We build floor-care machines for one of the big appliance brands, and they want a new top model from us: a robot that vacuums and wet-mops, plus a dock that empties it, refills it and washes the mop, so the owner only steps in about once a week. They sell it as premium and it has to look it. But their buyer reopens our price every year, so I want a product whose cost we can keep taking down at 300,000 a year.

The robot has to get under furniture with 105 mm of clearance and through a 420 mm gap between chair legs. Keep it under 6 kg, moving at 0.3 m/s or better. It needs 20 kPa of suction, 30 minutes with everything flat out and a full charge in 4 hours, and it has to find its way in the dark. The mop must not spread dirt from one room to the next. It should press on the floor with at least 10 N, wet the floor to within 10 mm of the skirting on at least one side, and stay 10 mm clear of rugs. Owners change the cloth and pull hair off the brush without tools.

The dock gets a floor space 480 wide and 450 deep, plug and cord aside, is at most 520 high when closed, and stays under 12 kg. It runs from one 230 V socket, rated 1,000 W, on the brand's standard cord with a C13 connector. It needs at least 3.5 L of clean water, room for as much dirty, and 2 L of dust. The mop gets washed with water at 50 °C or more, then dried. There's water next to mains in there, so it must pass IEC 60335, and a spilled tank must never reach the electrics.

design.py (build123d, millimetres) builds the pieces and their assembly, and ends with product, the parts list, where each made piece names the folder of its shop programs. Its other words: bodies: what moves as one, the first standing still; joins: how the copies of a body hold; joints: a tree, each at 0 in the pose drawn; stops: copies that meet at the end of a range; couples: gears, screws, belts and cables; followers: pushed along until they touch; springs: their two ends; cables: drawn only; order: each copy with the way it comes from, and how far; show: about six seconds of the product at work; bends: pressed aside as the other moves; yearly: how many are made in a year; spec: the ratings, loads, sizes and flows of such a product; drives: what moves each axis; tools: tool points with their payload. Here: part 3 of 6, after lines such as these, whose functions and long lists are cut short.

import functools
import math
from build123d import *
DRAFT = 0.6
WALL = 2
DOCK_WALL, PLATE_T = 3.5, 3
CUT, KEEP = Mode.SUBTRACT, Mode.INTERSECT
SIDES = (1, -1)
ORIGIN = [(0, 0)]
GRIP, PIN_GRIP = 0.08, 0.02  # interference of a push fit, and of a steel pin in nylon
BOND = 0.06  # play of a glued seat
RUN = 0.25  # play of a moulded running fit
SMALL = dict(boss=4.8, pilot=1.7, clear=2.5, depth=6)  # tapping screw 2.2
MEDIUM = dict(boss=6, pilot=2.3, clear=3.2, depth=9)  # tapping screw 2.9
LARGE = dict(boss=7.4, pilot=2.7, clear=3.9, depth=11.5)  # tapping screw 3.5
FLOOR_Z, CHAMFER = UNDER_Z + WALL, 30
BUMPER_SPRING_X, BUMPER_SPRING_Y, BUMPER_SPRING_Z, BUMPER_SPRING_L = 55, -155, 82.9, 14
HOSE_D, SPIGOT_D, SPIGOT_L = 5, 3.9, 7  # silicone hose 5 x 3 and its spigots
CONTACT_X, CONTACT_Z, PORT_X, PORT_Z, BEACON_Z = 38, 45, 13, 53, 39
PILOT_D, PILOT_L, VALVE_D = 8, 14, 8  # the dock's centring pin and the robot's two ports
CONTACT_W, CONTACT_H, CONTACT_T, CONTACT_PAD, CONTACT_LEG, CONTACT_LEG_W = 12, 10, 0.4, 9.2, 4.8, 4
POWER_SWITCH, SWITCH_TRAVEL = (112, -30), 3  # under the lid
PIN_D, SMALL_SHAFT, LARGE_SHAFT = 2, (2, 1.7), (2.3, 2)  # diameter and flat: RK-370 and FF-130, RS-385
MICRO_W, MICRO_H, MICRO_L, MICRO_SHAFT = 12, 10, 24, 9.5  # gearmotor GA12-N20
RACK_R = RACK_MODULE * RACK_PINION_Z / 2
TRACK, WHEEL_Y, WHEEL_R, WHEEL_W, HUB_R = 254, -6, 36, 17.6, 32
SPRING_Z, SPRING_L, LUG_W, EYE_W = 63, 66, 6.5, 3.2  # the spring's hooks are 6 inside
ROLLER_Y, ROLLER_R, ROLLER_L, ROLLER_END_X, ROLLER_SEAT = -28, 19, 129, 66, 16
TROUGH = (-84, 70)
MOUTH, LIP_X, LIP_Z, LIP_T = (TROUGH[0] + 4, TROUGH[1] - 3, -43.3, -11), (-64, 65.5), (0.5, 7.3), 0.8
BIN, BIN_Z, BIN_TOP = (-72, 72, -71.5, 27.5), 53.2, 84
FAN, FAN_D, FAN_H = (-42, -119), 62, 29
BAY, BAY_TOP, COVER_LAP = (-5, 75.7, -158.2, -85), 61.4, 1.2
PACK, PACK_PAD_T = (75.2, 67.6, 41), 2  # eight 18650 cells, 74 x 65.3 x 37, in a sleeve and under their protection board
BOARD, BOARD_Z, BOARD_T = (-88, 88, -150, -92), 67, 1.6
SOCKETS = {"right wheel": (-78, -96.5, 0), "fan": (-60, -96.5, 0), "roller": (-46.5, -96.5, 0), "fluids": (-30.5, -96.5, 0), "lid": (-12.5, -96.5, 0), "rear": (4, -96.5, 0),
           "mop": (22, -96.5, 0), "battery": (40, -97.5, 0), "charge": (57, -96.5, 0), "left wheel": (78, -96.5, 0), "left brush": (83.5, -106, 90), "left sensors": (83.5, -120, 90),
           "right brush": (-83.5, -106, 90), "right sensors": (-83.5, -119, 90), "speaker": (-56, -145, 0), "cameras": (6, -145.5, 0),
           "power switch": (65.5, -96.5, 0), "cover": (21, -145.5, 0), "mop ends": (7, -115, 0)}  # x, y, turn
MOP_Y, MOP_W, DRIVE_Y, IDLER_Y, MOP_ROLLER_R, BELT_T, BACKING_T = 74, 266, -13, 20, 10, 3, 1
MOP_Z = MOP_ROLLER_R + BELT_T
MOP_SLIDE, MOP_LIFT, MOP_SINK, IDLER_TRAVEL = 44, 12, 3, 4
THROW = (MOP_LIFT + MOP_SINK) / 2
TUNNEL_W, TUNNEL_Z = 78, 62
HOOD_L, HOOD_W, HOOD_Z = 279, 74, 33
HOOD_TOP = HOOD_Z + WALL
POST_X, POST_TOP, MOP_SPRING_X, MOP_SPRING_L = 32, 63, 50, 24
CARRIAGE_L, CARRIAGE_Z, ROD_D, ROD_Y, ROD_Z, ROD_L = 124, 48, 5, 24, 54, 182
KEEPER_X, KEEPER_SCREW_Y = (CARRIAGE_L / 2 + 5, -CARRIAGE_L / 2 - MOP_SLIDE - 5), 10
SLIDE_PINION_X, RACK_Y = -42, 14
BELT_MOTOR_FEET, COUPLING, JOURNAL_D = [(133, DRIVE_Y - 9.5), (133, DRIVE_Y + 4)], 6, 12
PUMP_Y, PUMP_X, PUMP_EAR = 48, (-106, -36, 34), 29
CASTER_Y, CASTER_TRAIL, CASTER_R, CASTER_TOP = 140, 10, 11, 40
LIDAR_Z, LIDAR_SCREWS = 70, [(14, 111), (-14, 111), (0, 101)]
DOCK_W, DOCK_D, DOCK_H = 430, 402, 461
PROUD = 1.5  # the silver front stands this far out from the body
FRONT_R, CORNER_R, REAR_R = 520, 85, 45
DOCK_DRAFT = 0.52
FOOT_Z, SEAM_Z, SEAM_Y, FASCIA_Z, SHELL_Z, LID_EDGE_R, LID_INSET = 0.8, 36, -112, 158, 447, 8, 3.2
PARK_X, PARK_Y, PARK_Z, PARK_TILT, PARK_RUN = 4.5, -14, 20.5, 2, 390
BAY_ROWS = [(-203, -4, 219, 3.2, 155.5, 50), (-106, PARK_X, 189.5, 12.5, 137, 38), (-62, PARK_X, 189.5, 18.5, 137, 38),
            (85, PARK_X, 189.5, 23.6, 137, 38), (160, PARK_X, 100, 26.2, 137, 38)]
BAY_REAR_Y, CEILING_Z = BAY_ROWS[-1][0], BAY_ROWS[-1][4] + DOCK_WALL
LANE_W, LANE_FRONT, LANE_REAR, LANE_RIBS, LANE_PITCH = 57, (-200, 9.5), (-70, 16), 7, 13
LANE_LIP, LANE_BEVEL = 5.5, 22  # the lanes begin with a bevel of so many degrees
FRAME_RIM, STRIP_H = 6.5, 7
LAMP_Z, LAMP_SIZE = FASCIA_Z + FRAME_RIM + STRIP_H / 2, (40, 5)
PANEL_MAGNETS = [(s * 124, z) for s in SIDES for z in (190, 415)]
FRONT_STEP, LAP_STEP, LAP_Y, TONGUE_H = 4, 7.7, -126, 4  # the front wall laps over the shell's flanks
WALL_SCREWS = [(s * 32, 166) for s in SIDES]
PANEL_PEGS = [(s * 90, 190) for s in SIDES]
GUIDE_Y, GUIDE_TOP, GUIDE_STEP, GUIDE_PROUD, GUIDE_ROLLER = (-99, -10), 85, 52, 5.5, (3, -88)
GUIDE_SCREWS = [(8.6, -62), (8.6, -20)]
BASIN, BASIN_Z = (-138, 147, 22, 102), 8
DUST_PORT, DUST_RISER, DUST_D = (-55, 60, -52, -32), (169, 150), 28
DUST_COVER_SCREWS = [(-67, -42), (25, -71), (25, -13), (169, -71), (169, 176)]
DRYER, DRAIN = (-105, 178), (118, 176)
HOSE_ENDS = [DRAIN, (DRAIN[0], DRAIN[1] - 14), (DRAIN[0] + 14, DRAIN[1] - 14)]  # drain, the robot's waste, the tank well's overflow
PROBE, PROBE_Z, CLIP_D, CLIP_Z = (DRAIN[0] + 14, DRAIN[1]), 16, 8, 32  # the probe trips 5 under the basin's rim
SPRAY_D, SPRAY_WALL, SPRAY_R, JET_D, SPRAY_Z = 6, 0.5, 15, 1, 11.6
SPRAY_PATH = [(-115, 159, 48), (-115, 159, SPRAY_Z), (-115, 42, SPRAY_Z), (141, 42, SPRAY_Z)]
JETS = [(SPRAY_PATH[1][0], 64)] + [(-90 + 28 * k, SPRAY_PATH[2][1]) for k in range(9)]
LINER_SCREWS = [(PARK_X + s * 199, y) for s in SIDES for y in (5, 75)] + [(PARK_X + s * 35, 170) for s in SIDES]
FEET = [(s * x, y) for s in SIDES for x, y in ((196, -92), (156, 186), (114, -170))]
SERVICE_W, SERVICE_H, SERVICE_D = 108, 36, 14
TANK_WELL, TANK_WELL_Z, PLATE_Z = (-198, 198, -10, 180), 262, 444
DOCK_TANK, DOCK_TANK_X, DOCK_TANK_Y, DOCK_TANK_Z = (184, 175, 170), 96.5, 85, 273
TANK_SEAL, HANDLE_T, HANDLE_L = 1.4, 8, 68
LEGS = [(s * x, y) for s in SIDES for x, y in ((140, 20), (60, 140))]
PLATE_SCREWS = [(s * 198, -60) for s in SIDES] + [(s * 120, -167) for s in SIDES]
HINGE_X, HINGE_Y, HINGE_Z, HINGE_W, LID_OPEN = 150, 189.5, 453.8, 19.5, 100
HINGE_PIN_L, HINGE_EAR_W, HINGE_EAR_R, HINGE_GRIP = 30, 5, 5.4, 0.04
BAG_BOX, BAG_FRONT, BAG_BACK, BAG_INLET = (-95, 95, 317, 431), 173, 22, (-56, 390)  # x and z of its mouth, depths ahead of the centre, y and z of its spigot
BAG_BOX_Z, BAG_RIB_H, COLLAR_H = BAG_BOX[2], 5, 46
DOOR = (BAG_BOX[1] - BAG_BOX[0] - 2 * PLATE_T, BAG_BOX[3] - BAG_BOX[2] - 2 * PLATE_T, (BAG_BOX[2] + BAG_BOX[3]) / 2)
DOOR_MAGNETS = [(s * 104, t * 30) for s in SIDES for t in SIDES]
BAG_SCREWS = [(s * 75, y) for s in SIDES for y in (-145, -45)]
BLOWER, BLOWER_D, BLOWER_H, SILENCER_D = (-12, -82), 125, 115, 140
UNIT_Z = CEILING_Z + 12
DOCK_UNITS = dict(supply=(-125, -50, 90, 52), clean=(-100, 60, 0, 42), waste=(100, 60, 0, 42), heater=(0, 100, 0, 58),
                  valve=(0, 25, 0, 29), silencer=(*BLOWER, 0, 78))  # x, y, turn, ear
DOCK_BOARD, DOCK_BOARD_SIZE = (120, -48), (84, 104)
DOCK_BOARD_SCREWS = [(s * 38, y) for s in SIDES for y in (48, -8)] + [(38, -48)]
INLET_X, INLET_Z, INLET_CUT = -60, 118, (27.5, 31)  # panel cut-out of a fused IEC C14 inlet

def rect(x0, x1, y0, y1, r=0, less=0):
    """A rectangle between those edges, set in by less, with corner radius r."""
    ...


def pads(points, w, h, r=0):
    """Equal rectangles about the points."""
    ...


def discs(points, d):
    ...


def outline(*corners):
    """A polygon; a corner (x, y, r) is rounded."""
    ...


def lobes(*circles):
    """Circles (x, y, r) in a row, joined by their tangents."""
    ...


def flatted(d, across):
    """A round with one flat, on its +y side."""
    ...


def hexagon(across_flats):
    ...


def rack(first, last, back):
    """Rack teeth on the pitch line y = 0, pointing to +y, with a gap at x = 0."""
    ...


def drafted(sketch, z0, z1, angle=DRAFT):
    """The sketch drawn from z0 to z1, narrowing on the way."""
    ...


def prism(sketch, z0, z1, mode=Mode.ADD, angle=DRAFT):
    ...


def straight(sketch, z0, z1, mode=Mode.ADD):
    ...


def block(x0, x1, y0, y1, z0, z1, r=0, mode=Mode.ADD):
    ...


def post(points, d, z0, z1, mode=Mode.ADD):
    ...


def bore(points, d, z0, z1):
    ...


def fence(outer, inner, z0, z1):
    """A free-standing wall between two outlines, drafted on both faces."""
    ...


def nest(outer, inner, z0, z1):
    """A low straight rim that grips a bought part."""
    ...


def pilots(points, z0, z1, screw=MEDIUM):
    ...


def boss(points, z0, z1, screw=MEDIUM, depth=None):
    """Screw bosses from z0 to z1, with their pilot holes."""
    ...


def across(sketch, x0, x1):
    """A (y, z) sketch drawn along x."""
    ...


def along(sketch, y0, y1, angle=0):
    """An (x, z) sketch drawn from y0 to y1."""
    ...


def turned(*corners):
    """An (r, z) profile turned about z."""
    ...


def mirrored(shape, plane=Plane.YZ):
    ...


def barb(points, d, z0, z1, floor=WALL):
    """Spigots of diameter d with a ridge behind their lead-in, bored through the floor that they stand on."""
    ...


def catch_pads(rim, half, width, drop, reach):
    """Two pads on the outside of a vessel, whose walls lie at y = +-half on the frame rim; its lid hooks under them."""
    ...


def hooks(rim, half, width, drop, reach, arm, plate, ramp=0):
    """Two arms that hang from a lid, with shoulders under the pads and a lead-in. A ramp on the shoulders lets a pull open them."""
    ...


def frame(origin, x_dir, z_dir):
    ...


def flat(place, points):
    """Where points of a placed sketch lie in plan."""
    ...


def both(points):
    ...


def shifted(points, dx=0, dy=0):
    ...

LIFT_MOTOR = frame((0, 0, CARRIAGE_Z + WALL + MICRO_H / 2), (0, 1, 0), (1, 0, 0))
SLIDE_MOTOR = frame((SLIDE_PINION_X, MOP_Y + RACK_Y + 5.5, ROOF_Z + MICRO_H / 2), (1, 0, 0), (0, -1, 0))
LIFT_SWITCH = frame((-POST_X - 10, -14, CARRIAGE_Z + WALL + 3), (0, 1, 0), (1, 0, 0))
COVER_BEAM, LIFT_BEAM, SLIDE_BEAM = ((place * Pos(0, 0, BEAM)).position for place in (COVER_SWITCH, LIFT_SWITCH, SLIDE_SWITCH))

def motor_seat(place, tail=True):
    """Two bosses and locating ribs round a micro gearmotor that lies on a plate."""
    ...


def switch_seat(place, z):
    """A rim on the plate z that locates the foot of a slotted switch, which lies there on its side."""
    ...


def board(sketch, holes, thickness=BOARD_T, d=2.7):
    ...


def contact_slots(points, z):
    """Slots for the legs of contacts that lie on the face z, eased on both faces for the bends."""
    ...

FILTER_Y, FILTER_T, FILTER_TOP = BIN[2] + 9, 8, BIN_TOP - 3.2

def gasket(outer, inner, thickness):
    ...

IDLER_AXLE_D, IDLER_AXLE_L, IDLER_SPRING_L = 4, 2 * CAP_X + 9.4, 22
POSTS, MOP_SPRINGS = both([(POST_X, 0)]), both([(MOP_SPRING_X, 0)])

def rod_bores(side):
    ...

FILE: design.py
def make_mop_carriage():
    top, half = CARRIAGE_Z + WALL, CARRIAGE_L / 2
    with BuildPart() as part:
        straight(pads(ORIGIN, CARRIAGE_L, 2 * ROD_Y + 9.4), CARRIAGE_Z, top)
        prism(pads([(s * (half - 6), t * ROD_Y) for s in SIDES for t in SIDES], 12, 9.4), top, ROD_Z + 4.6)
        post(POSTS, 12.4, top, POST_TOP - MOP_SINK - 0.5)
        post(MOP_SPRINGS, 12.4, top, TUNNEL_Z - 1)
        post(POSTS, 8.2 + RUN, CARRIAGE_Z, TUNNEL_Z - 1, CUT)
        post(MOP_SPRINGS, 8.8, CARRIAGE_Z, HOOD_TOP + MOP_SPRING_L, CUT)
        pitch_z = SLIDE_MOTOR.position.Z - RACK_R
        add(Pos(SLIDE_PINION_X, 0, pitch_z) * along(rack(-3, 17, pitch_z - top), RACK_Y, RACK_Y + 4) & drafted(rect(-half, half, RACK_Y, RACK_Y + 4), top, TUNNEL_Z))
        motor_seat(LIFT_MOTOR)
        switch_seat(LIFT_SWITCH, top)
        nest(pads([(SLIDE_BEAM.X, SLIDE_BEAM.Y)], 8.6, 14.6), pads([(SLIDE_BEAM.X, SLIDE_BEAM.Y)], 6 + BOND, 12 + BOND), top, top + 1.2)
        straight(rect(0.5, MICRO_SHAFT + 7, -9.5, 9.5) + pads([(LIFT_BEAM.X, LIFT_BEAM.Y)], 7, 3), CARRIAGE_Z, top, CUT)  # ways for the crank and the hood's flag
        add([rod_bores(s) for s in SIDES], mode=CUT)
    return part.part


def make_lift_crank():
    """On the gearmotor's shaft; its pin points down while the mop is sunk onto the washboard."""
    with BuildPart() as part:
        straight(lobes((0, 0, 3.8), (0, -THROW, 2.4)), MICRO_SHAFT - 2.5, MICRO_SHAFT)
        post(ORIGIN, 7, MICRO_SHAFT - 2.5, 1)
        post([(0, -THROW)], 4, MICRO_SHAFT, MICRO_SHAFT + 5.5)
        straight(flatted(3 - GRIP, 2.5 - GRIP), 1, MICRO_SHAFT, CUT)
    return part.part


def make_lift_yoke():
    """Its foot lies toward the belt motor, where the mop's weight and its springs balance, so the greased posts don't cock."""
    foot, bar = LIFT_MOTOR.position.Z - THROW + MOP_SINK + 2, POST_TOP + 2.5
    with BuildPart() as part:
        straight(pads(ORIGIN, 2 * POST_X + 12, 13, 4), bar, bar + 2.5)
        post(POSTS, 10.4, bar, POST_TOP)
        post(POSTS, 6.2, bar + 2.5, bar, CUT)
        block(MICRO_SHAFT + 1.4, MICRO_SHAFT + 4.6, -9, 9, bar, foot)
        bore(POSTS, MEDIUM["clear"], POST_TOP, POST_TOP + 2.5)
    return part.part


def keeper_skin():
    return drafted(pads(ORIGIN, 10, 2 * ROD_Y + 12), TUNNEL_Z, CARRIAGE_Z + 1)


def make_rod_keeper():
    with BuildPart() as part:
        add(keeper_skin())
        prism(rect(-2.5, 2.2, -ROD_Y - 4, ROD_Y + 4) - pads([(0, s * KEEPER_SCREW_Y) for s in SIDES], 10, 5.6), TUNNEL_Z, ROD_Z - ROD_D / 2 - 0.3, CUT)
        for s in SIDES:
            saddle = discs([(s * ROD_Y, ROD_Z)], ROD_D) + outline((s * ROD_Y - 2.5, ROD_Z), (s * ROD_Y + 2.5, ROD_Z), (s * ROD_Y + 2.7, TUNNEL_Z), (s * ROD_Y - 2.7, TUNNEL_Z))
            add(across(saddle, -6, -2), mode=CUT)
        pilots([(0, s * KEEPER_SCREW_Y) for s in SIDES], TUNNEL_Z, CARRIAGE_Z + 1)
    return part.part


# ======== Dock ========
NOSE_Y = -DOCK_D / 2 + PROUD
FLANK_X = DOCK_W / 2 - PROUD


def dock_plan(less=0):
    """A bowed front that runs into two large corners, straight flanks and a rounded back."""
    centre, x, rear = Vector(0, NOSE_Y + FRONT_R), FLANK_X - less, DOCK_D / 2 - less
    corner = centre + Vector(FLANK_X - CORNER_R, -math.sqrt((FRONT_R - CORNER_R) ** 2 - (FLANK_X - CORNER_R) ** 2))
    join, r = corner + (corner - centre).normalized() * (CORNER_R - less), REAR_R - less
    with BuildSketch() as sketch:
        with BuildLine():
            ThreePointArc((-join.X, join.Y), (0, NOSE_Y + less), join)
            for s in SIDES:
                RadiusArc((s * join.X, join.Y), (s * x, corner.Y), -s * (CORNER_R - less))
                Line((s * x, corner.Y), (s * x, rear - r))
                RadiusArc((s * x, rear - r), (s * (x - r), rear), -s * r)
            Line((x - r, rear), (r - x, rear))
        make_face()
    return sketch.sketch


def behind(y):
    return rect(-250, 250, y, 250)


def shell_plan(less=0, step=FRONT_STEP):
    """The plan above the bay, set back by step behind the silver front."""
    return (dock_plan(less) & behind(SEAM_Y + less)) + dock_plan(less + step)


def foot_tongue(more=0):
    """The shell's foot stands in a groove of the base."""
    return (dock_plan(1.9 - more) - dock_plan(DOCK_WALL + more)) & behind(SEAM_Y + 8 - more)


def front_y(x, less):
    return NOSE_Y + FRONT_R - math.sqrt((FRONT_R - less) ** 2 - x * x)


def lean(z):
    return (z - SEAM_Z) * math.tan(math.radians(DOCK_DRAFT))


def bay_rows(more):
    *rows, bend, last = BAY_ROWS
    for y, x, half, floor, ceiling, r in (*rows, (bend[0] + 0.47 * more, *bend[1:]), (last[0] + more + 1, last[1], last[2] - 1.2 - 0.53 * more, *last[3:])):
        yield y, x, half + more, floor - more, ceiling + more, r + more


@functools.cache
def bay_above(more=0):
    """The bay above the seam: a flared mouth, a straight throat and a back that follows the robot."""
    with BuildPart() as part:
        loft([Plane.XZ.offset(-y) * outline((x - half, SEAM_Z), (x + half, SEAM_Z), (x + half - 1.2, ceiling, r), (x - half + 1.2, ceiling, r))
              for y, x, half, _, ceiling, r in bay_rows(more) if y != BAY_ROWS[2][0]], ruled=True)
        prism(rect(-250, 250, -250, BAY_REAR_Y + more), SEAM_Z, 170, KEEP)
    return part.part


@functools.cache
def bay_below(more=0):
    """The bay under the seam: the ramp, and the floor that sweeps up into the walls."""
    sections = []
    for y, x, half, floor, _, r in bay_rows(more):
        sweep = r + 2.4 * (r - more - BAY_ROWS[-1][5])
        with BuildSketch(Plane.XZ.offset(-y)) as section:
            with BuildLine():
                for s in SIDES:
                    Bezier((x + s * half, SEAM_Z), (x + s * (half - 0.15 * sweep), floor + 0.04 * sweep), (x + s * (half - sweep), floor))
                Line((x - half, SEAM_Z), (x + half, SEAM_Z))
                Line((x - half + sweep, floor), (x + half - sweep, floor))
            make_face()
        sections.append(section.sketch)
    with BuildPart() as part:
        loft(sections, ruled=True)
        prism(rect(-250, 250, -250, BAY_REAR_Y + more), SEAM_Z + 1, -5, KEEP)
    return part.part


LANES = [PARK_X + s * TRACK / 2 for s in SIDES]


def lane_bevel(less=0):
    rise = lambda inset: Pos(0, 0, LANE_LIP - less + inset * math.tan(math.radians(LANE_BEVEL))) * dock_plan(inset)
    return Solid.make_loft([rise(-12).wire(), rise(34).wire()], ruled=True)


def lanes(less=0):
    section = lambda x, y, z: Plane.XZ.offset(-y) * outline((x - LANE_W / 2 - 9 + less, z - 9 - less), (x + LANE_W / 2 + 9 - less, z - 9 - less), (x + LANE_W / 2 - less, z - less), (x - LANE_W / 2 + less, z - less))
    return Part([Solid.make_loft([section(x, *LANE_FRONT).wire(), section(x, *LANE_REAR).wire()], ruled=True) for x in LANES]) & lane_bevel(less)


def basin_outline(more=0):
    """The wash basin with its two channels: drying air in, waste water out."""
    sump = rect(DRAIN[0] - 8, DRAIN[0] + 8, 90, DRAIN[1], 4, -more) + rect(DRAIN[0] - 8, PROBE[0] + 8, DRAIN[1] - 22, DRAIN[1] + 8, 4, -more)
    return rect(*BASIN, 8, -more) + rect(DRYER[0] - 14, DRYER[0] + 14, 90, DRYER[1] + 9, 4, -more) + sump


def dust_channel(more=0):
    x0, x1, y0, y1 = DUST_PORT[0] - 5 - more, DUST_RISER[0] + 15 + more, -64 - more, DUST_RISER[1] + 19 + more
    return outline((x0, y0, 5 + more), (x1, y0, 20 + more), (x1, y1, 10 + more), (x1 - 30 - 2 * more, y1, 10 + more), (x1 - 30 - 2 * more, -20 + more, 12 - more), (x0, -20 + more, 5 + more))


GUIDES = [Pos(PARK_X + s * BAY_ROWS[1][2], 0, 0) for s in SIDES]
GUIDE_SEATS = [(place.position.X + s * x, y) for s, place in zip(SIDES, GUIDES) for x, y in GUIDE_SCREWS]
DRYER_SCREWS = [(DRYER[0] + s * 30, DRYER[1] - 4) for s in SIDES]

def make_dock_base():
    wall, rib_z = PLATE_T, 4
    skin, under = drafted(dock_plan(0.6), SEAM_Z, FOOT_Z), SEAM_Z - wall
    with BuildPart() as room:  # the ribbed underside
        prism(dock_plan(0.6 + wall + 0.3), FOOT_Z, under)
        add(bay_below(wall) - lanes(wall), mode=CUT)
        prism(basin_outline(wall), under + 1, BASIN_Z - wall, CUT)
        grid = pads([(PARK_X + x, -2) for x in (-165, -131, -85, -42, 0, 42, 85, 130)], 2.2, 396) + pads([(0, y) for y in (-160, -132, -106, -80, -4, 125)], 424, 2.2)
        grid -= rect(*BASIN, less=1 - wall) + behind(150)
        prism(grid + dust_channel(2.2) - dust_channel(), under + 1, rib_z, CUT)
        post(DUST_COVER_SCREWS, 5, under + 1, rib_z, CUT)
        prism((dock_plan(2) - dock_plan(5.2)) & behind(SEAM_Y + 5), under + 1, SEAM_Z - TONGUE_H - 2.6, CUT)
        post(LINER_SCREWS + DRYER_SCREWS, LARGE["boss"], under + 1, SEAM_Z - 12, CUT)
        prism(discs(FEET, 13) - discs(FEET, 7.6), under + 1, 3, CUT)
    with BuildPart() as part:
        add(skin)
        add(bay_below() - lanes(), mode=CUT)
        prism(basin_outline(), SEAM_Z, BASIN_Z, CUT)
        add(room.part, mode=CUT)
        slope = (LANE_REAR[1] - LANE_FRONT[1]) / (LANE_REAR[0] - LANE_FRONT[0])
        for k in range(LANE_RIBS):
            y = -165 + k * LANE_PITCH
            z = LANE_FRONT[1] + slope * (y - LANE_FRONT[0])
            add(drafted(pads([(x, y) for x in LANES], LANE_W - 0.4, 6.4), z - 0.4, z + 1.8, 50) & lane_bevel(-0.2))
        prism(pads([(PARK_X + 46 + 13 * k, -112) for k in range(3)], 1.6, 14), 11, 14, angle=5)
        prism(pads([(DRAIN[0] + 7, y) for _, y in HOSE_ENDS[:2]], 31, 5), BASIN_Z - 1, CLIP_Z)  # clips for three hose ends and the probe
        post([*HOSE_ENDS, PROBE], CLIP_D, CLIP_Z, BASIN_Z, CUT)
        (x0, _, _), (_, y0, _) = SPRAY_PATH[1], SPRAY_PATH[2]
        for place in (Pos(x0, 82) * Rot(0, 0, 90), Pos(-48, y0), Pos(120, y0)):  # saddles of the spray tube
            add(place * (drafted(pads(ORIGIN, 4, SPRAY_D + 4), BASIN_Z - 1, SPRAY_Z) - across(discs([(0, SPRAY_Z)], SPRAY_D + BOND), -3, 3)))
        prism(foot_tongue(0.15), SEAM_Z, SEAM_Z - TONGUE_H - 0.2, CUT)
        nest(dock_plan(DOCK_WALL + 0.3) & behind(SEAM_Y + 8), dock_plan(DOCK_WALL + 2.1), SEAM_Z, SEAM_Z + 3)  # leads the shell into its groove
        post([DUST_RISER], DUST_D + 4.4, SEAM_Z, SEAM_Z + 20)
        post([DUST_RISER], DUST_D, SEAM_Z + 20, under, CUT)
        prism(rect(*DUST_PORT, 4) - pads([(PARK_X, 0)], 18, 200), 24, 14, CUT)
        pilots(LINER_SCREWS + DRYER_SCREWS, SEAM_Z, SEAM_Z - 12, LARGE)
        pilots(DUST_COVER_SCREWS, rib_z, rib_z + 7, SMALL)
        bore(GUIDE_SEATS, MEDIUM["clear"], under, SEAM_Z)
    return part.part


def make_dust_cover():
    with BuildPart() as part:
        straight(dust_channel(4.6) + discs(DUST_COVER_SCREWS, 8), 0, 1.4)
        bore(DUST_COVER_SCREWS, SMALL["clear"], 0, 1.4)
    return part.part


def make_port_seal():
    """A foam frame under the roller's guard."""
    return gasket(rect(TROUGH[0] - 3, TROUGH[1] + 3, -22, 24, 3), rect(MOUTH[0] - 0.5, MOUTH[1] + 0.5, MOUTH[2] - 1.2 - ROLLER_Y, MOUTH[3] + 0.4 - ROLLER_Y, 1), 6)


WASHBOARD, SCRUB_H = Pos(0, 0, PARK_Z - MOP_SINK) * Rot(PARK_TILT, 0, 0), 1.5


def make_washboard():
    """A lift-out plate with slanted scrubbing ribs, a strainer and a hole over each jet."""
    x0, x1, y0, y1 = BASIN
    with BuildPart() as part:
        straight(rect(*BASIN, 8, 1), -WALL, 0)
        for y in (y0 + 12, y1 - 12):
            prism(pads([(x, y) for x in (-90, -25, 45, 120)], 24, 2), -WALL, BASIN_Z - (WASHBOARD * Pos(0, y - 1)).position.Z)
        for s in SIDES:
            straight(Sketch() + [Pos(PARK_X + s * (22 + 15 * k), JETS[0][1]) * Rot(0, 0, s * 25) * pads(ORIGIN, 2, 40, 0.9) for k in range(8)], 0, SCRUB_H)
        straight(pads([(PARK_X, (y0 + y1) / 2)], 14, y1 - y0 - 2), 0, SCRUB_H)  # the caster's bridge
        straight(pads([(x, y) for x in range(-120, 135, 10) if abs(x - PARK_X) > 14 for y in (y0 + 6, y1 - 6)], 5, 3), -WALL, 0, CUT)
        bore(JETS, 5, -WALL, 0)
    return part.part


def make_spray_tube():
    """Ten jets throw the hot water up at the mop, 0.6 m/s at 300 mL/min, while the waste pump keeps the basin low.."""
    with BuildPart() as part:
        with BuildLine() as path:
            FilletPolyline(*SPRAY_PATH, radius=SPRAY_R)
        sweep(Pos(SPRAY_PATH[0]) * (discs(ORIGIN, SPRAY_D) - discs(ORIGIN, SPRAY_D - 2 * SPRAY_WALL)), path.line)
        bore(JETS, JET_D, SPRAY_Z, SPRAY_Z + SPRAY_D)
    return part.part


def fascia(less):
    return drafted(dock_plan(less) - behind(SEAM_Y - 0.2 + 3 * less), FASCIA_Z, SEAM_Z, DOCK_DRAFT)


def guide_notches():
    return Part([s for place in GUIDES for s in (place * drafted(rect(-6, 6, *GUIDE_Y, less=-0.7), SEAM_Z, GUIDE_TOP + 0.2)).solids()])


SERVICE = frame((PARK_X, BAY_REAR_Y - 3, 71.4), (1, 0, 0), (0, -1, 0))  # y is up, z toward the robot
SERVICE_SEATS = both([(SERVICE_W / 2 + 7, 0)])
UNITS = {name: Pos(x, y, UNIT_Z) * Rot(0, 0, turn) for name, (x, y, turn, _) in DOCK_UNITS.items()}
UNIT_SCREWS = {name: flat(UNITS[name], both([(ear, 0)])) for name, (*_, ear) in DOCK_UNITS.items()}
BLOWER_Z = BAG_BOX_Z - 3 - BLOWER_H


def service_window():
    return SERVICE * drafted(pads(ORIGIN, SERVICE_W + 1, SERVICE_H + 1, 6), -10, 0, 0)


def wall_seat_y():
    """Where the heads of the front wall's two foot screws bear."""
    x, z = WALL_SCREWS[0]
    return front_y(x, FRONT_STEP + lean(z)) + 0.6


def wall_pilots():
    return along(discs(WALL_SCREWS, MEDIUM["pilot"] + 0.06), -240, wall_seat_y() + 10.2)


def make_bay_liner():
    """The white front with its flared mouth, the bay's walls, and the ceiling that carries the machinery."""
    unit_screws = [p for points in UNIT_SCREWS.values() for p in points]
    with BuildPart() as part:
        add(fascia(0))
        prism(dock_plan(DOCK_WALL), FASCIA_Z, SEAM_Z + DOCK_WALL, CUT, DOCK_DRAFT)
        add(bay_above(DOCK_WALL) & drafted(dock_plan(1.5), FASCIA_Z - 0.2, SEAM_Z, DOCK_DRAFT))
        for x, y in LINER_SCREWS:  # ears
            straight(lobes((x, y, 4.2), (x - 8 * (y < BAY_REAR_Y) * math.copysign(1, x), y - 8 * (y > BAY_REAR_Y), 6)), SEAM_Z, SEAM_Z + DOCK_WALL)
        boss(unit_screws + LEGS, CEILING_Z - 1, UNIT_Z, LARGE, 12)
        boss(shifted(DOCK_BOARD_SCREWS, *DOCK_BOARD), CEILING_Z - 1, UNIT_Z, MEDIUM, 12)
        back = FRONT_STEP + DOCK_WALL + lean(FASCIA_Z - 6) + 0.05
        lugs = (dock_plan(back) - dock_plan(back + 9)) & pads([(x, NOSE_Y) for x, _ in WALL_SCREWS], 6.2, 60)
        prism(lugs, FASCIA_Z - 6, WALL_SCREWS[0][1] + 3, angle=DOCK_DRAFT)  # for the foot of the front wall
        add(wall_pilots(), mode=CUT)
        fence(discs([BLOWER], 86), discs([BLOWER], 79), CEILING_Z - 1, BLOWER_Z - 3)
        add(SERVICE * drafted(discs(SERVICE_SEATS, MEDIUM["boss"] + 0.3), -4, -SERVICE_D))
        add(SERVICE * drafted(discs(SERVICE_SEATS, MEDIUM["pilot"] + 0.06), -SERVICE_D, -5), mode=CUT)
        add(bay_above(), mode=CUT)
        add([guide_notches(), service_window()], mode=CUT)
        bore(LINER_SCREWS, LARGE["clear"], SEAM_Z, SEAM_Z + DOCK_WALL)
    return part.part


@functools.cache
def make_right_guide():
    """x = 0 is the bay's wall. A low step carries the roller; a taller fender runs back from it."""
    front, rear, step = GUIDE_Y[0], GUIDE_Y[1], GUIDE_ROLLER[1] + 10.5
    with BuildPart() as part:
        for less, mode in ((0, Mode.ADD), (WALL, CUT)):
            for y, top in ((front, GUIDE_STEP), (step, GUIDE_TOP)):
                prism(outline((less, y + less), (13.4 - less, y + less), (13.4 - less, rear - less), (less - GUIDE_PROUD, rear - less, 3), (less - GUIDE_PROUD, y + 14 + less / 3, 10)), SEAM_Z, top - less, mode)
        post([GUIDE_ROLLER], 6, GUIDE_STEP, GUIDE_TOP - 3.3)
        post([GUIDE_ROLLER], 3, GUIDE_STEP - WALL, GUIDE_TOP - 10.3, CUT)
        pilots([GUIDE_ROLLER], GUIDE_TOP - 3.3, GUIDE_TOP - 10.3, SMALL)
        prism(discs(GUIDE_SCREWS, 6.8) + pads(shifted(GUIDE_SCREWS, 2), 4, 6.8), GUIDE_TOP - 1, SEAM_Z)
        post(GUIDE_SCREWS, 2.9, GUIDE_TOP, SEAM_Z + 14, CUT)
        pilots(GUIDE_SCREWS, SEAM_Z, SEAM_Z + 14)
    return part.part


def make_left_guide():
    return mirrored(make_right_guide())


def make_guide_roller():
    with BuildPart() as part:
        add(turned((0, 0), (6.2, 0), (9, 14.7, 70), (6.2, 29.4), (0, 29.4)))
        post(ORIGIN, 6 + RUN, 0, 29.4, CUT)
        prism(discs(ORIGIN, 11.4), 0, 6, CUT, 24)
    return part.part


def make_service_panel():
    """Carries the sprung contacts, the two water nozzles, the centring pin and the beacon.."""
    wells = both([(CONTACT_X, 0)])
    with BuildPart() as part:
        prism(pads(ORIGIN, SERVICE_W, SERVICE_H, 6), -SERVICE_D, 0)
        straight(pads(ORIGIN, SERVICE_W + 24, SERVICE_H + 6, 6), -SERVICE_D, -SERVICE_D - WALL)
        prism(pads(ORIGIN, SERVICE_W - 4, SERVICE_H - 4, 4), -SERVICE_D - WALL, -WALL, CUT)
        prism(pads(wells, 20.6, 18.6, 3), -WALL, -17)
        prism(pads(wells, 16.6, 14.6, 1.5), 0, -15, CUT)
        bore(wells, 5.2, -17, -15)
        bore(both([(CONTACT_X + LEAD_X, 0)]), 2.6, -17, -15)  # for the contact's lead
        bore(both([(PORT_X, PORT_Z - CONTACT_Z)]), 6, -WALL, 0)
        with Locations((0, PORT_Z - CONTACT_Z)):  # catches the robot's back 3 off the middle, and centres it before the nozzles enter
            add(turned((0, 0), (PILOT_D / 2 + 0.06, 0), (PILOT_D / 2, 6.5), (1.2, PILOT_L), (0, PILOT_L)))
            add(turned((0, -WALL), (PILOT_D / 2 - 1.8, -WALL), (PILOT_D / 2 - 2, 6), (0.8, 9.5), (0, 9.5)), mode=CUT)
        bore([(0, BEACON_Z - CONTACT_Z)], 6 + BOND, -WALL, 0)
        bore(SERVICE_SEATS, MEDIUM["clear"], -SERVICE_D - WALL, -SERVICE_D)
    return part.part


PLUNGER_OUT, PLUNGER_TRAVEL, LEAD_X = 3.1, 2, 5.4


def make_contact_plunger():
    end = -PLUNGER_OUT - 17 - PLUNGER_TRAVEL
    with BuildPart() as part:
        prism(pads(ORIGIN, 16.1, 14.1, 1.5), 2 - PLUNGER_OUT - 15, 0)
        prism(pads(ORIGIN, 13.4, 11.4, 1), 2 - PLUNGER_OUT - 15, -WALL, CUT)
        boss(ORIGIN, -WALL, end, dict(SMALL, boss=4.6), 18)
        contact_slots(ORIGIN, 0)
    return part.part


@functools.cache
def dock_skin(less=0, step=FRONT_STEP):
    """The shell's outside; with less, its inside, which ends under the top flange."""
    top = PLATE_Z - DOCK_WALL if less else SHELL_Z
    low = drafted(dock_plan(less) & behind(SEAM_Y - 0.8 - 3 * less), SEAM_Z, FASCIA_Z + 0.3, DOCK_DRAFT)
    return low + drafted(shell_plan(less + lean(FASCIA_Z + 0.3), step), FASCIA_Z + 0.3, top, DOCK_DRAFT)


def magnet_y(x, z):
    """Where the magnets of the front wall and of the silver front meet."""
    return front_y(x, FRONT_STEP + lean(z)) - 0.7


def front_openings():
    """: the bag's hatch, and holes for the status lamp, the foot screws and the front's magnets and pegs."""
    holes = pads([(0, DOOR[2])], DOOR[0] + 38, DOOR[1] + 20, 12) + discs(PANEL_MAGNETS, 6 + BOND) + discs(PANEL_PEGS, 6.3)
    holes += pads([(0, LAMP_Z)], LAMP_SIZE[0] + BOND, LAMP_SIZE[1] + BOND) + discs(WALL_SCREWS, MEDIUM["clear"])
    return along(holes, -230, -160) + along(discs(WALL_SCREWS, 6.4), -230, wall_seat_y()) - drafted(dock_plan(13), 0, DOCK_H, 0)


def rear_openings():
    """: the mains inlet and the exhaust louvres."""
    return along(pads([(INLET_X, INLET_Z)], INLET_CUT[0] + 0.1, INLET_CUT[1] + 0.1) + pads([(k * 9, 205) for k in range(-10, 11)], 3, 60, 1.4), 193, 230)


@functools.cache
def dock_hull(step):
    """The closed ring that shell and front wall are cut from, with the flange that carries the top plate."""
    rim = lean(SHELL_Z) + DOCK_WALL
    with BuildPart() as part:
        add(dock_skin(0, step))
        add(dock_skin(DOCK_WALL, step), mode=CUT)
        straight(shell_plan(rim) + behind(160), PLATE_Z, SHELL_Z, CUT)
        prism(shell_plan(13) - discs(PLATE_SCREWS, 12) - pads(PLATE_SCREWS, 8, 8), PLATE_Z, PLATE_Z - DOCK_WALL, CUT, 1)
        post(PLATE_SCREWS, LARGE["boss"], PLATE_Z - DOCK_WALL, PLATE_Z - 12)
        pilots(PLATE_SCREWS, PLATE_Z, PLATE_Z - 12, LARGE)
    return part.part


def make_dock_shell():
    with BuildPart() as part:
        add(dock_hull(LAP_STEP))
        prism(rect(-250, 250, -250, LAP_Y), FASCIA_Z, DOCK_H, CUT, DOCK_DRAFT)
        prism(rect(-250, 250, -250, SEAM_Y), DOCK_H, PLATE_Z - DOCK_WALL - 0.3, CUT)  # the front wall's flange passes over the laps
        prism(foot_tongue(), SEAM_Z, SEAM_Z - TONGUE_H)
        add(rear_openings(), mode=CUT)
    return part.part


def make_front_wall():
    """It goes on last, from the front, once the hoses and leads behind it are joined.."""
    with BuildPart() as part:
        add(dock_hull(FRONT_STEP))
        prism(rect(-250, 250, -250, SEAM_Y - 0.3), FASCIA_Z, DOCK_H, KEEP, DOCK_DRAFT)
        add(front_openings(), mode=CUT)
    return part.part


# ---- The silver front: y is up and z toward the viewer ----
UPRIGHT = Rot(90, 0, 0)


def front_layer(outer, inner=None):
    ring = dock_plan(outer) - dock_plan(inner) if inner else dock_plan(outer)
    return UPRIGHT.inverse() * drafted(ring, 100, 500, 0)


def front_field(low, high, edge, r_low, r_high):
    """The part of the front between two heights and ahead of the depth edge, with rounded corners and draft toward the back."""
    slope = (DOCK_D / 2 - edge) * 0.0095
    return across(outline((low + slope, edge, r_low), (high - slope, edge, r_high), (high + 0.1, DOCK_D / 2 + 10), (low - 0.1, DOCK_D / 2 + 10)), -250, 250)


PANE = (FASCIA_Z + FRAME_RIM + STRIP_H, SHELL_Z - FRAME_RIM, 128)


def make_front_frame():
    with BuildPart() as part:
        add(front_layer(-PROUD, 2.5) & front_field(FASCIA_Z + 0.2, SHELL_Z, -SEAM_Y + 0.8, 20, 24))
        add(front_layer(-5, 0.6) & front_field(FASCIA_Z + FRAME_RIM - 0.15, PANE[1] + 0.15, PANE[2] - 0.15, 3, 14), mode=CUT)
        add(front_field(FASCIA_Z + 44, SHELL_Z - 44, 150, 10, 10), mode=CUT)
        straight(pads([(0, LAMP_Z)], *LAMP_SIZE), 190, 210, CUT)
        for x, z in PANEL_MAGNETS:
            face = -magnet_y(x, z)
            post([(x, z)], 9.4, -front_y(x, 1.6), face + 0.6)
            bore([(x, z)], 6 + BOND, face, face + 3)
        for x, z in PANEL_PEGS:
            post([(x, z)], 6, -front_y(x, 1.6), -front_y(x, 11))
            post([(x, z)], 3, -front_y(x, 11), -front_y(x, 2.5), CUT)
    return part.part


def make_front_pane():
    with BuildPart() as part:
        add(front_layer(-PROUD, 0.5) & front_field(PANE[0], PANE[1], PANE[2], 1, 14))
    return part.part


def make_light_strip():
    with BuildPart() as part:
        add(front_layer(-PROUD + 0.3, 0.5) & front_field(FASCIA_Z + FRAME_RIM, PANE[0] - 0.2, PANE[2], 3, 1))
    return part.part


# ---- Under the lid ----
TANK_PLACES = [Pos(s * DOCK_TANK_X, DOCK_TANK_Y, DOCK_TANK_Z) for s in SIDES]
TANK_PORTS = both([(DOCK_TANK_X, DOCK_TANK_Y)])


def hinge_bore(side, d, reach):
    return across(discs([(HINGE_Y, HINGE_Z)], d), side * (HINGE_X - reach), side * 260)


def plate_outline(less=0):
    return shell_plan(lean(SHELL_Z) + DOCK_WALL + 0.4 + less)


def make_tank_well():
    """The top plate is a tray that sheds into the well, and the well drains into the basin."""
    top, floor = PLATE_Z + PLATE_T, TANK_WELL_Z + PLATE_T
    with BuildPart() as part:
        straight(plate_outline() - behind(HINGE_Y - 2.25) + pads(both([(HINGE_X, HINGE_Y - 3)]), HINGE_W, 13), PLATE_Z, top)  # the open lid stops on its back edge
        straight(dock_plan(lean(SHELL_Z)) & behind(160.4), PLATE_Z, PLATE_Z + 1.5)  # drip edge over the shell's back
        nest(plate_outline() - behind(TANK_WELL[3] + 3), plate_outline(WALL) - behind(TANK_WELL[3] + 1), top, top + 3)
        prism(rect(*TANK_WELL, 25), PLATE_Z, TANK_WELL_Z)
        prism(rect(*TANK_WELL, 25, PLATE_T), top, floor, CUT)
        post(LEGS, 15, TANK_WELL_Z, UNIT_Z)
        post(LEGS, 10.4, floor, UNIT_Z + DOCK_WALL, CUT)
        bore(LEGS, LARGE["clear"], UNIT_Z, floor)
        prism(pads([(0, DOCK_TANK_Y)], 2.4, 120), floor, floor + 40)
        bore(TANK_PORTS, 20 + BOND, TANK_WELL_Z, floor)
        barb(HOSE_ENDS[2:], 6.8, TANK_WELL_Z, TANK_WELL_Z - 12, PLATE_T)
        for s in SIDES:
            lug = discs([(HINGE_Y, HINGE_Z)], 7.4) + outline((HINGE_Y - 3.8, top), (HINGE_Y + 3.5, top), (HINGE_Y + 3.5, HINGE_Z), (HINGE_Y - 3.7, HINGE_Z))
            add(across(lug, -200, 200) & drafted(pads([(s * HINGE_X, HINGE_Y)], HINGE_W, 20), top, DOCK_H))
            add(hinge_bore(s, 4 + RUN, HINGE_W / 2 + 0.4), mode=CUT)
        bore(PLATE_SCREWS + BAG_SCREWS, LARGE["clear"], PLATE_Z, top)
    return part.part


@functools.cache
def dock_lid_skin(less=0):
    with BuildPart() as part:
        prism(dock_plan(LID_INSET + less), SHELL_Z + 0.2, DOCK_H - less, angle=3)
        fillet(part.edges().group_by(Axis.Z)[-1], LID_EDGE_R - less)
    return part.part


def lid_bore(side):
    return hinge_bore(side, 4 - HINGE_GRIP, HINGE_PIN_L / 2 + 0.3)


def make_dock_lid():
    under, r = DOCK_H - PLATE_T, HINGE_EAR_R
    ear = discs([(HINGE_Y, HINGE_Z)], 2 * r) & rect(HINGE_Y - r, HINGE_Y + r, SHELL_Z, HINGE_Z)
    ear += outline((HINGE_Y - r, HINGE_Z), (HINGE_Y + r, HINGE_Z), (HINGE_Y + r + 0.1, under - 1.5), (HINGE_Y + 2, under + 1), (HINGE_Y - r - 1.5, under + 1))
    with BuildPart() as part:
        add(dock_lid_skin())
        add(dock_lid_skin(PLATE_T), mode=CUT)
        prism(pads(both([(60, -175)]), 12, 2), under, PLATE_Z + PLATE_T)  # rests
        prism(behind(165), SHELL_Z, HINGE_Z - 0.8, CUT)  # the back edge swings over the drip edge
        cheeks = pads([(x + s * (HINGE_W + HINGE_EAR_W + 0.5) / 2, HINGE_Y) for x, _ in both([(HINGE_X, 0)]) for s in SIDES], HINGE_EAR_W, 20)
        add(across(ear, -200, 200) & drafted(cheeks, under + 1, SHELL_Z))
        prism(pads(both([(HINGE_X, HINGE_Y + 7.4)]), HINGE_W + 0.4, 12), SHELL_Z, under + 0.8, CUT)
        add([lid_bore(s) for s in SIDES], mode=CUT)
    return part.part


TANK_CATCH, CATCH_RAMP = (Pos(), DOCK_TANK[1] / 2, 16, 20, 0.8), 0.9
TANK_LID_CATCH = (*TANK_CATCH[:3], TANK_CATCH[3] + TANK_SEAL, TANK_CATCH[4])
HANDLE_Z, HANDLE_PIN_L, TANK_EAR_W = DOCK_TANK[2] + TANK_SEAL + PLATE_T + HANDLE_T / 2, 10, 2.7


def handle_bore(side, z, d):
    return across(discs([(0, z)], d), side * (DOCK_TANK[0] / 2 + TANK_EAR_W - HANDLE_PIN_L), side * 140)


def make_dock_tank():
    """It stands on two ribs that keep its valve off the worktop, and hangs on two ears."""
    w, d, h = DOCK_TANK
    with BuildPart() as part:
        prism(pads(ORIGIN, w, d, 22), h, 0)
        prism(pads(both([(w / 2 - 14, 0)]), 2.4, d - 44, 1), 0, TANK_WELL_Z + PLATE_T - DOCK_TANK_Z)
        for s in SIDES:
            blade = drafted(rect(s * (w / 2 + 0.05), s * (w / 2 + TANK_EAR_W), -12, 12), h, h + 20) + drafted(rect(s * (w / 2 - 1), s * (w / 2 + TANK_EAR_W), -12, 12), h, h - 20)
            add(across(lobes((0, h, 9), (0, HANDLE_Z, 4.8)), -w, w) & blade)
            add(handle_bore(s, HANDLE_Z, 4 + RUN), mode=CUT)
        prism(pads(ORIGIN, w - 2 * PLATE_T, d - 2 * PLATE_T, 19), h, PLATE_T, CUT)
        bore(ORIGIN, 14 + BOND, 0, PLATE_T)
        catch_pads(Pos(0, 0, h), *TANK_CATCH[1:])
    return part.part


def make_tank_handle():
    """A bail that lies on the lid; raised, it leaves 58 for the fingers."""
    half, r = DOCK_TANK[0] / 2 - 0.3, HANDLE_T / 2
    loop = lambda less: rect(-half, half, -HANDLE_L, 40, 26, less) - rect(9 - half, half - 9, 14 - HANDLE_L, 40, 15, -less)
    with BuildPart() as part:
        for s in SIDES:
            prism(loop(0) - behind(r + 1), 0, s * r)
        add(across(discs(ORIGIN, HANDLE_T) + rect(-HANDLE_L - 1, 0, -r, r), -half, half), mode=KEEP)
        prism(loop(2.4) - behind(-5), -r, r - 2.4, CUT)
        add([handle_bore(s, 0, 4 - HINGE_GRIP) for s in SIDES], mode=CUT)
    return part.part


def make_dock_tank_lid():
    """Its hooks squeeze the gasket and carry nothing else; it is pulled off by its overhanging ends."""
    w, d, _ = DOCK_TANK
    with BuildPart() as part:
        straight(pads(ORIGIN, w - 0.4, d + 6, 22), 0, PLATE_T)
        fence(pads(ORIGIN, w - 2 * PLATE_T - 0.5, d - 2 * PLATE_T - 0.5, 19), pads(ORIGIN, w - 10, d - 10, 17), 0, -3 - TANK_SEAL)
        hooks(*TANK_LID_CATCH, 2.4, PLATE_T, CATCH_RAMP)
        bore([(70, 60)], 2, 0, PLATE_T)  # vent
    return part.part


def make_tank_gasket():
    w, d, _ = DOCK_TANK
    return gasket(pads(ORIGIN, w - 0.4, d, 22), pads(ORIGIN, w - 2 * PLATE_T - 0.4, d - 2 * PLATE_T - 0.4, 19), 2)


BAG_TAPER = (BAG_FRONT - BAG_BACK - PLATE_T) * math.tan(math.radians(DRAFT))
COLLAR_X, SPIGOT_X = BAG_BOX[1] - PLATE_T - BAG_TAPER, BAG_BOX[1] + 20


def bag_grille():
    slots = pads([(BLOWER[0] + 7 * k, BLOWER[1]) for k in range(-3, 4) if k], 4.5, 60) & discs([BLOWER], 56)
    return UPRIGHT.inverse() * drafted(slots, BAG_BOX_Z - 1, BAG_BOX_Z + 6)


def bag_spigot(d, x0, x1):
    return Plane.YZ.location * drafted(discs([(BAG_INLET[1], -BAG_INLET[0])], d), x0, x1)


def door_outline():
    return pads(ORIGIN, DOOR[0] + 34, DOOR[1] + 16, 12)


def make_bag_box():
    """Open toward the front, where y is up and z points out. The bag slides in on the floor's ribs, and its collar in two rails before the spigot."""
    back, floor, lying = BAG_BACK + PLATE_T, BAG_BOX_Z + PLATE_T + BAG_TAPER, UPRIGHT.inverse()
    with BuildPart() as part:
        prism(rect(*BAG_BOX, 12), BAG_FRONT, BAG_BACK)
        straight(Pos(0, DOOR[2]) * door_outline(), BAG_FRONT, BAG_FRONT - PLATE_T)
        add(lying * drafted(discs(BAG_SCREWS, LARGE["boss"] + 0.3), BAG_BOX[3] - 2.5, PLATE_Z))
        add(lying * drafted(discs([BLOWER], 96), BAG_BOX_Z + 2, BAG_BOX_Z))  # level seat of the blower's foam ring
        add(bag_spigot(DUST_D + 4.6, COLLAR_X + 1.5, SPIGOT_X))
        prism(rect(*BAG_BOX, 12, PLATE_T), BAG_FRONT, back, CUT)
        prism(Sketch() + [rect(BLOWER[0] + x - 1.8, BLOWER[0] + x + 1.8, floor - 2.8, floor + BAG_RIB_H) for x in (-55, 0, 55)], back, back + 120)
        for s in SIDES:
            edge = BAG_INLET[1] + s * (COLLAR_H / 2 + 0.2)
            prism(rect(COLLAR_X - 5.7, COLLAR_X + 2.4, edge, edge + s * 3.4) + rect(COLLAR_X - 5.7, COLLAR_X - 2.3, edge - s * 4, edge + s * 3.4), back, back + 90)
        add([bag_grille(), bag_spigot(DUST_D, SPIGOT_X, COLLAR_X - 1), lying * drafted(discs(BAG_SCREWS, LARGE["pilot"] + 0.06), PLATE_Z, PLATE_Z - LARGE["depth"])], mode=CUT)
        bore(shifted(DOOR_MAGNETS, 0, DOOR[2]), 6 + BOND, BAG_FRONT, BAG_FRONT - PLATE_T)
    return part.part


def make_bag_door():
    w, h, _ = DOOR
    with BuildPart() as part:
        straight(door_outline(), 0, PLATE_T)
        fence(pads(ORIGIN, w - 0.6, h - 0.6, 9), pads(ORIGIN, w - 4.6, h - 4.6, 7), 0, -5.1)
        post(DOOR_MAGNETS, 9, 0, -2)
        bore(DOOR_MAGNETS, 6 + BOND, -2, 0.8)
        prism(pads([(0, 25)], 50, 2.4, 1), PLATE_T, PLATE_T + 8)  # grip
    return part.part


def make_door_gasket():
    return gasket(pads(ORIGIN, DOOR[0] + 12, DOOR[1] + 12, 14), pads(ORIGIN, DOOR[0] + 0.4, DOOR[1] + 0.4, 9), 3)


def make_silencer():
    """A sleeve round the blower: the exhaust runs down inside it and leaves under its rim."""
    ear, top = DOCK_UNITS["silencer"][3], BAG_BOX_Z - 0.5 - UNIT_Z
    with BuildPart() as part:
        post(ORIGIN, SILENCER_D, 0, top)
        straight(lobes((-ear, 0, 4.7), (ear, 0, 4.7)), 0, WALL)
        post(ORIGIN, SILENCER_D - 2 * PLATE_T, 0, top, CUT)
        with PolarLocations(0, 4, 45):
            add(drafted(rect(BLOWER_D / 2 + 0.3, SILENCER_D / 2 - PLATE_T + 0.5, -1.3, 1.3), top, top - 50))  # keep the blower on its foam rings
        bore(both([(ear, 0)]), LARGE["clear"], 0, WALL)
    return part.part


def make_blower_mount():
    return gasket(discs(ORIGIN, 90), discs(ORIGIN, 60), 4)


def make_dock_board():
    return board(pads(ORIGIN, *DOCK_BOARD_SIZE, 3), DOCK_BOARD_SCREWS, d=3.2)


# ======== Standard parts and bought units ========
def revolved(*corners):
    with BuildPart() as part:
        add(turned(*corners))
    return part.part


def stack(*layers, holes=()):
    """A bought unit from layers (sketch, z0, z1), less holes given the same way."""
    with BuildPart() as part:
        for layer in layers:
            straight(*layer)
        for hole in holes:
            straight(*hole, CUT)
    return part.part


def round_(d, z0, z1, at=ORIGIN):
    return discs(at, d), z0, z1


def pan_screw(d, length, head_d, head_h, point):
    with BuildPart() as part:
        add(turned((0, -length), (d / 10 if point > 1 else d / 2 - point, -length), (d / 2, point - length), (d / 2, 0), (head_d / 2, 0), (head_d / 2, 0.55 * head_h), (head_d / 3, head_h), (0, head_h)))
        straight(pads(ORIGIN, 0.5 * head_d, 0.12 * head_d) + pads(ORIGIN, 0.12 * head_d, 0.5 * head_d), head_h, head_h / 2, CUT)
    return part.part


def tube(outer, bore_d, length):
    return gasket(discs(ORIGIN, outer), discs(ORIGIN, bore_d), length)


def coil(spring):
    return tube(spring["outer"], spring["outer"] - 2 * spring["wire"], spring["fitted_length"])


WHEEL_SPRING = dict(wire=1, outer=8, active_coils=24, free_length=38, fitted_length=SPRING_L, ends="hooks")
MOP_SPRING = dict(wire=0.6, outer=8, active_coils=12, free_length=36.5, fitted_length=MOP_SPRING_L, ends="closed")
IDLER_SPRING = dict(wire=0.65, outer=3.9, active_coils=20, free_length=28, fitted_length=IDLER_SPRING_L, ends="closed")
BUMPER_SPRING = dict(wire=0.4, outer=5, active_coils=10, free_length=19, fitted_length=BUMPER_SPRING_L, ends="closed")
CONTACT_SPRING = dict(wire=0.55, outer=8, active_coils=7, free_length=21, fitted_length=15 + PLUNGER_OUT - WALL - CONTACT_T, ends="closed")


def make_wheel_spring():
    return coil(WHEEL_SPRING)


def make_mop_spring():
    return coil(MOP_SPRING)


def make_idler_spring():
    return coil(IDLER_SPRING)


def make_bumper_spring():
    return coil(BUMPER_SPRING)


def make_contact_spring():
    return coil(CONTACT_SPRING)


def can_motor(can, length, boss_d, shaft_d, screws, screw_d, tail=()):
    """The fixed part of a brushed motor: its face on z = 0, the can above."""
    return stack((can, 0, length), round_(boss_d, -1.5, 0), *tail, holes=[round_(shaft_d + 0.05, -1.5, length - 4), round_(screw_d, 0, 4, screws)])


def rotor(d, across_flat, reach, inside, flat_l):
    """A motor's shaft, standing out toward -z with a flat for its pinion."""
    return stack(round_(d, flat_l - reach, inside), (flatted(d, across_flat), -reach, flat_l - reach))


def tapped(points, d, pitch, depth=4):
    return [dict(male=False, d=d, pitch=pitch, **{"from": [x, y, 0], "to": [x, y, depth]}) for x, y in points]


WHEEL_MOTOR_HOLES, ROLLER_MOTOR_HOLES, BRUSH_MOTOR_HOLES = [(0, s * 8.5) for s in SIDES], [(0, s * 8) for s in SIDES], both([(6.2, 0)])


def make_wheel_motor():
    return can_motor(discs(ORIGIN, 24.4), 30.8, 6.4, SMALL_SHAFT[0], WHEEL_MOTOR_HOLES, 3, [round_(20, 30.8, 32.4), round_(12, 32.4, 35.5)])


def make_wheel_rotor():
    return rotor(*SMALL_SHAFT, 6.5, 26, 4.2)


def make_roller_motor():
    return can_motor(discs(ORIGIN, 27.7), 37.8, 10, LARGE_SHAFT[0], ROLLER_MOTOR_HOLES, 2.5, [round_(10, 37.8, 40)])


def make_roller_rotor():
    return rotor(*LARGE_SHAFT, 11.2, 33, 4.2)


def make_brush_motor():
    return can_motor(discs(ORIGIN, 20.4) & pads(ORIGIN, 21, 15.4), 25, 6.1, SMALL_SHAFT[0], BRUSH_MOTOR_HOLES, 2, [round_(8, 25, 27)])


def make_brush_rotor():
    return rotor(*SMALL_SHAFT, 7, 20, 4)


def make_micro_motor():
    can = discs(ORIGIN, MICRO_W) & pads(ORIGIN, MICRO_W + 1, MICRO_H)
    return stack((pads(ORIGIN, MICRO_W, MICRO_H), -9, 0), (can, -MICRO_L, -9), round_(4, 0, 0.7), holes=[round_(3.05, -8, 0.7)])


def make_micro_shaft():
    return stack(round_(3, -7.9, 1), (flatted(3, 2.5), 1, MICRO_SHAFT))


def make_belt_motor():
    """A worm gearmotor that stands beside the hood, on a foot over its top."""
    x, foot = HOOD_L / 2 + 0.5, HOOD_TOP + 6
    with BuildPart() as part:
        add(stack((rect(x, x + 18, DRIVE_Y - 12, DRIVE_Y + 12, 3), 5, 34), round_(19.6, 34, 62, [(x + 10, DRIVE_Y)]),
                  (rect(x - 11, x + 10, DRIVE_Y - 14.5, DRIVE_Y + 8, 2), foot, foot + WALL), holes=[round_(SMALL["clear"], foot, foot + WALL, BELT_MOTOR_FEET)]))
        add(across(discs([(DRIVE_Y, MOP_Z)], COUPLING + 0.05), x, x + 14), mode=CUT)
    return part.part


def make_belt_motor_shaft():
    return stack((hexagon(COUPLING), 1.8, 7.8), round_(COUPLING, 7.8, 21.9))


def make_fan():
    return stack((discs(ORIGIN, FAN_D) + rect(-18.8, 18.8, 0, FAN_D / 2 + 0.5), 0, FAN_H), holes=[round_(FAN_D - 4, 13, FAN_H - 2), round_(28, FAN_H - 2, FAN_H), round_(3.05, 2, 13), (rect(-15, 15, 0, 40), 14, FAN_H - 3)])

def impeller(d, shaft_z, z0, z1):
    blades = Sketch() + [Rot(0, 0, 40 * k) * Pos(d / 3, 0) * Rot(0, 0, 35) * pads(ORIGIN, d / 3.4, 1) for k in range(9)]
    return stack(round_(3, shaft_z, z0), round_(d, z0, z0 + 1.5), (blades, z0 + 1.5, z1))


def make_fan_impeller():
    return impeller(48, 2.1, 14, FAN_H - 4)


def make_blower():
    return stack(round_(84, 0, 62), round_(BLOWER_D, 62, BLOWER_H), round_(56, -12, 0),
                 holes=[round_(119, 84, BLOWER_H - 3), round_(52, BLOWER_H - 3, BLOWER_H), round_(3.05, 40, 84), (pads(ORIGIN, 130, 30), 86, 104)])


def make_blower_impeller():
    return impeller(105, 40.1, 86, BLOWER_H - 6)


def make_lidar():
    ears = shifted(LIDAR_SCREWS, 0, -CASTER_Y)
    plate = discs(ORIGIN, 40) + outline((-18.5, 0), (-18.5, ears[0][1] - 3, 3), (0, ears[2][1] - 6, 5), (18.5, ears[0][1] - 3, 3), (18.5, 0))
    return stack((plate, 0, WALL), round_(38, -14, 0), holes=[round_(SMALL["clear"], 0, WALL, ears), round_(8.05, -10, WALL)])


def make_lidar_head():
    return stack(round_(8, -9.9, 2.5), round_(36, 2.5, 15), holes=[(pads(both([(6, 18)]), 7, 5), 4, 11)])


BAY_CENTRE, BLADES = ((BAY[0] + BAY[1]) / 2, (BAY[2] + BAY[3]) / 2), [(2.5 * k - 7.5, 0) for k in range(7)]


def make_battery():
    """Its socket slides onto the blades under the main board."""
    return stack((pads([BAY_CENTRE], *PACK[:2], 2.5), 0, PACK[2]), holes=[(pads(shifted(BLADES, *SOCKETS["battery"][:2]), 0.8, 5), PACK[2] - 6, PACK[2])])


def make_battery_plug():
    drop = BOARD_Z - FLOOR_Z - PACK[2]
    return stack((pads(ORIGIN, 18, 7, 1), 0.3 - drop, 0), (pads(BLADES, 0.8, 4), -drop - 5, 0.3 - drop))


def make_power_switch():
    return stack((pads(ORIGIN, 12, 6), -8, -1), (pads(ORIGIN, 19, 6), -1, 0), holes=[(pads(ORIGIN, SWITCH_TRAVEL + 3, 3.1), -3, 0)])


def make_filter():
    h = FILTER_TOP - BIN_Z - 1.8
    return stack((pads(ORIGIN, 2 * BIN[1] - 4.6, FILTER_T - 0.1), 0, h), holes=[(pads([(3 * k, s * 3.5) for k in range(-20, 21) for s in SIDES if k % 2 == (s > 0)], 3, 7), 2, h - 2)])


def pump(body, ear, screw, height, spigots, spigot_d):
    """A unit with a mounting ear at each end of x, on z = 0, and any hose spigots toward +y."""
    with BuildPart() as part:
        add(body)
        straight(lobes((-ear, 0, screw["boss"] / 2 + 1), (ear, 0, screw["boss"] / 2 + 1)), 0, WALL)
        bore(both([(ear, 0)]), screw["clear"], 0, WALL)
        if spigots:
            add(along(discs([(x, height) for x in spigots], spigot_d), 0, body.bounding_box().max.Y + 1.5 * spigot_d))
    return part.part


def make_dosing_pump():
    return pump(across(discs([(0, 5)], 19), -24, 4) + drafted(rect(4, 24, -11, 11, 3), -5, 15, 0), PUMP_EAR, SMALL, 12, (9, 19), SPIGOT_D)


def make_air_pump():
    return pump(across(discs([(0, 5)], 18), -24, 2) + across(discs([(0, 5)], 20.6), 2, 24) + drafted(rect(4, 24, -4, 10), 5, 15, 0), PUMP_EAR, SMALL, 12, (9, 19), SPIGOT_D)


def make_mop_heater():
    return pump(drafted(pads(ORIGIN, 48, 20, 3), -3, 15, 0), PUMP_EAR, SMALL, 12, (-18, 18), SPIGOT_D)


def make_dock_pump():
    return pump(across(discs([(0, 14)], 38), -35, 5) + drafted(rect(5, 35, -22, 22, 6), -8, 36, 0), DOCK_UNITS["clean"][3], LARGE, 26, (12, 28), 7)


def make_water_heater():
    earth_tab = drafted(rect(-58, -50, -13.15, -6.85), 24, 24.8, 0)
    return pump(drafted(pads(ORIGIN, 102, 36, 5), -6, 34, 0) + earth_tab, DOCK_UNITS["heater"][3], LARGE, 26, (-38, 38), 7)


def make_solenoid_valve():
    return pump(drafted(pads(ORIGIN, 46, 26, 4), -6, 32, 0), DOCK_UNITS["valve"][3], LARGE, 24, (-16, 0, 16), 7)


def make_power_supply():
    return pump(drafted(pads(ORIGIN, 92, 58, 3), -6, 26, 0), DOCK_UNITS["supply"][3], LARGE, 0, (), 0)


def make_dryer():
    """It draws air through slots high on its back and blows down through a grille; the earth tab stands on its closed top."""
    slots = lambda y, length: pads([(4 * k, y) for k in range(-3, 4)], 2, length)
    return stack((pads(ORIGIN, 48, 26, 3), 0, 62), (lobes((-30, -4, 4.7), (30, -4, 4.7)), 0, WALL), (pads([(-17, 0)], 6.3, 0.8), 62, 70),
                 holes=[round_(LARGE["clear"], 0, WALL, both([(30, -4)])), (slots(0, 16), 0, 3), (pads(ORIGIN, 28, 18, 2), 3, 59), (slots(11, 6), 38, 56)])


def make_dust_bag():
    """Its collar is a long card with a finger hole; a rubber lip seals it to the wall, and a flap in its neck shuts as the blower stops."""
    x0, _, z0, z1 = BAG_BOX
    front, back, (y, z) = BAG_FRONT - 4, BAG_BACK + PLATE_T + 0.2, BAG_INLET
    sack = lambda less: rect(x0 + 5, COLLAR_X - 5.5, z0 + PLATE_T + BAG_RIB_H + 4 * math.tan(math.radians(DRAFT)), z1 - 4, 9, less)
    with BuildPart() as part:
        prism(sack(0), front, back + 1)
        add(across(rect(z - COLLAR_H / 2, z + COLLAR_H / 2, back, front, 3) - discs([(z, front - 14)], 18), COLLAR_X - 2.15, COLLAR_X - 0.15))
        add(bag_spigot(DUST_D + 6, COLLAR_X - 2, COLLAR_X - 9))
        prism(sack(1), front - 1, back + 2, CUT)
        add(bag_spigot(DUST_D, COLLAR_X, COLLAR_X - 10), mode=CUT)
    return part.part
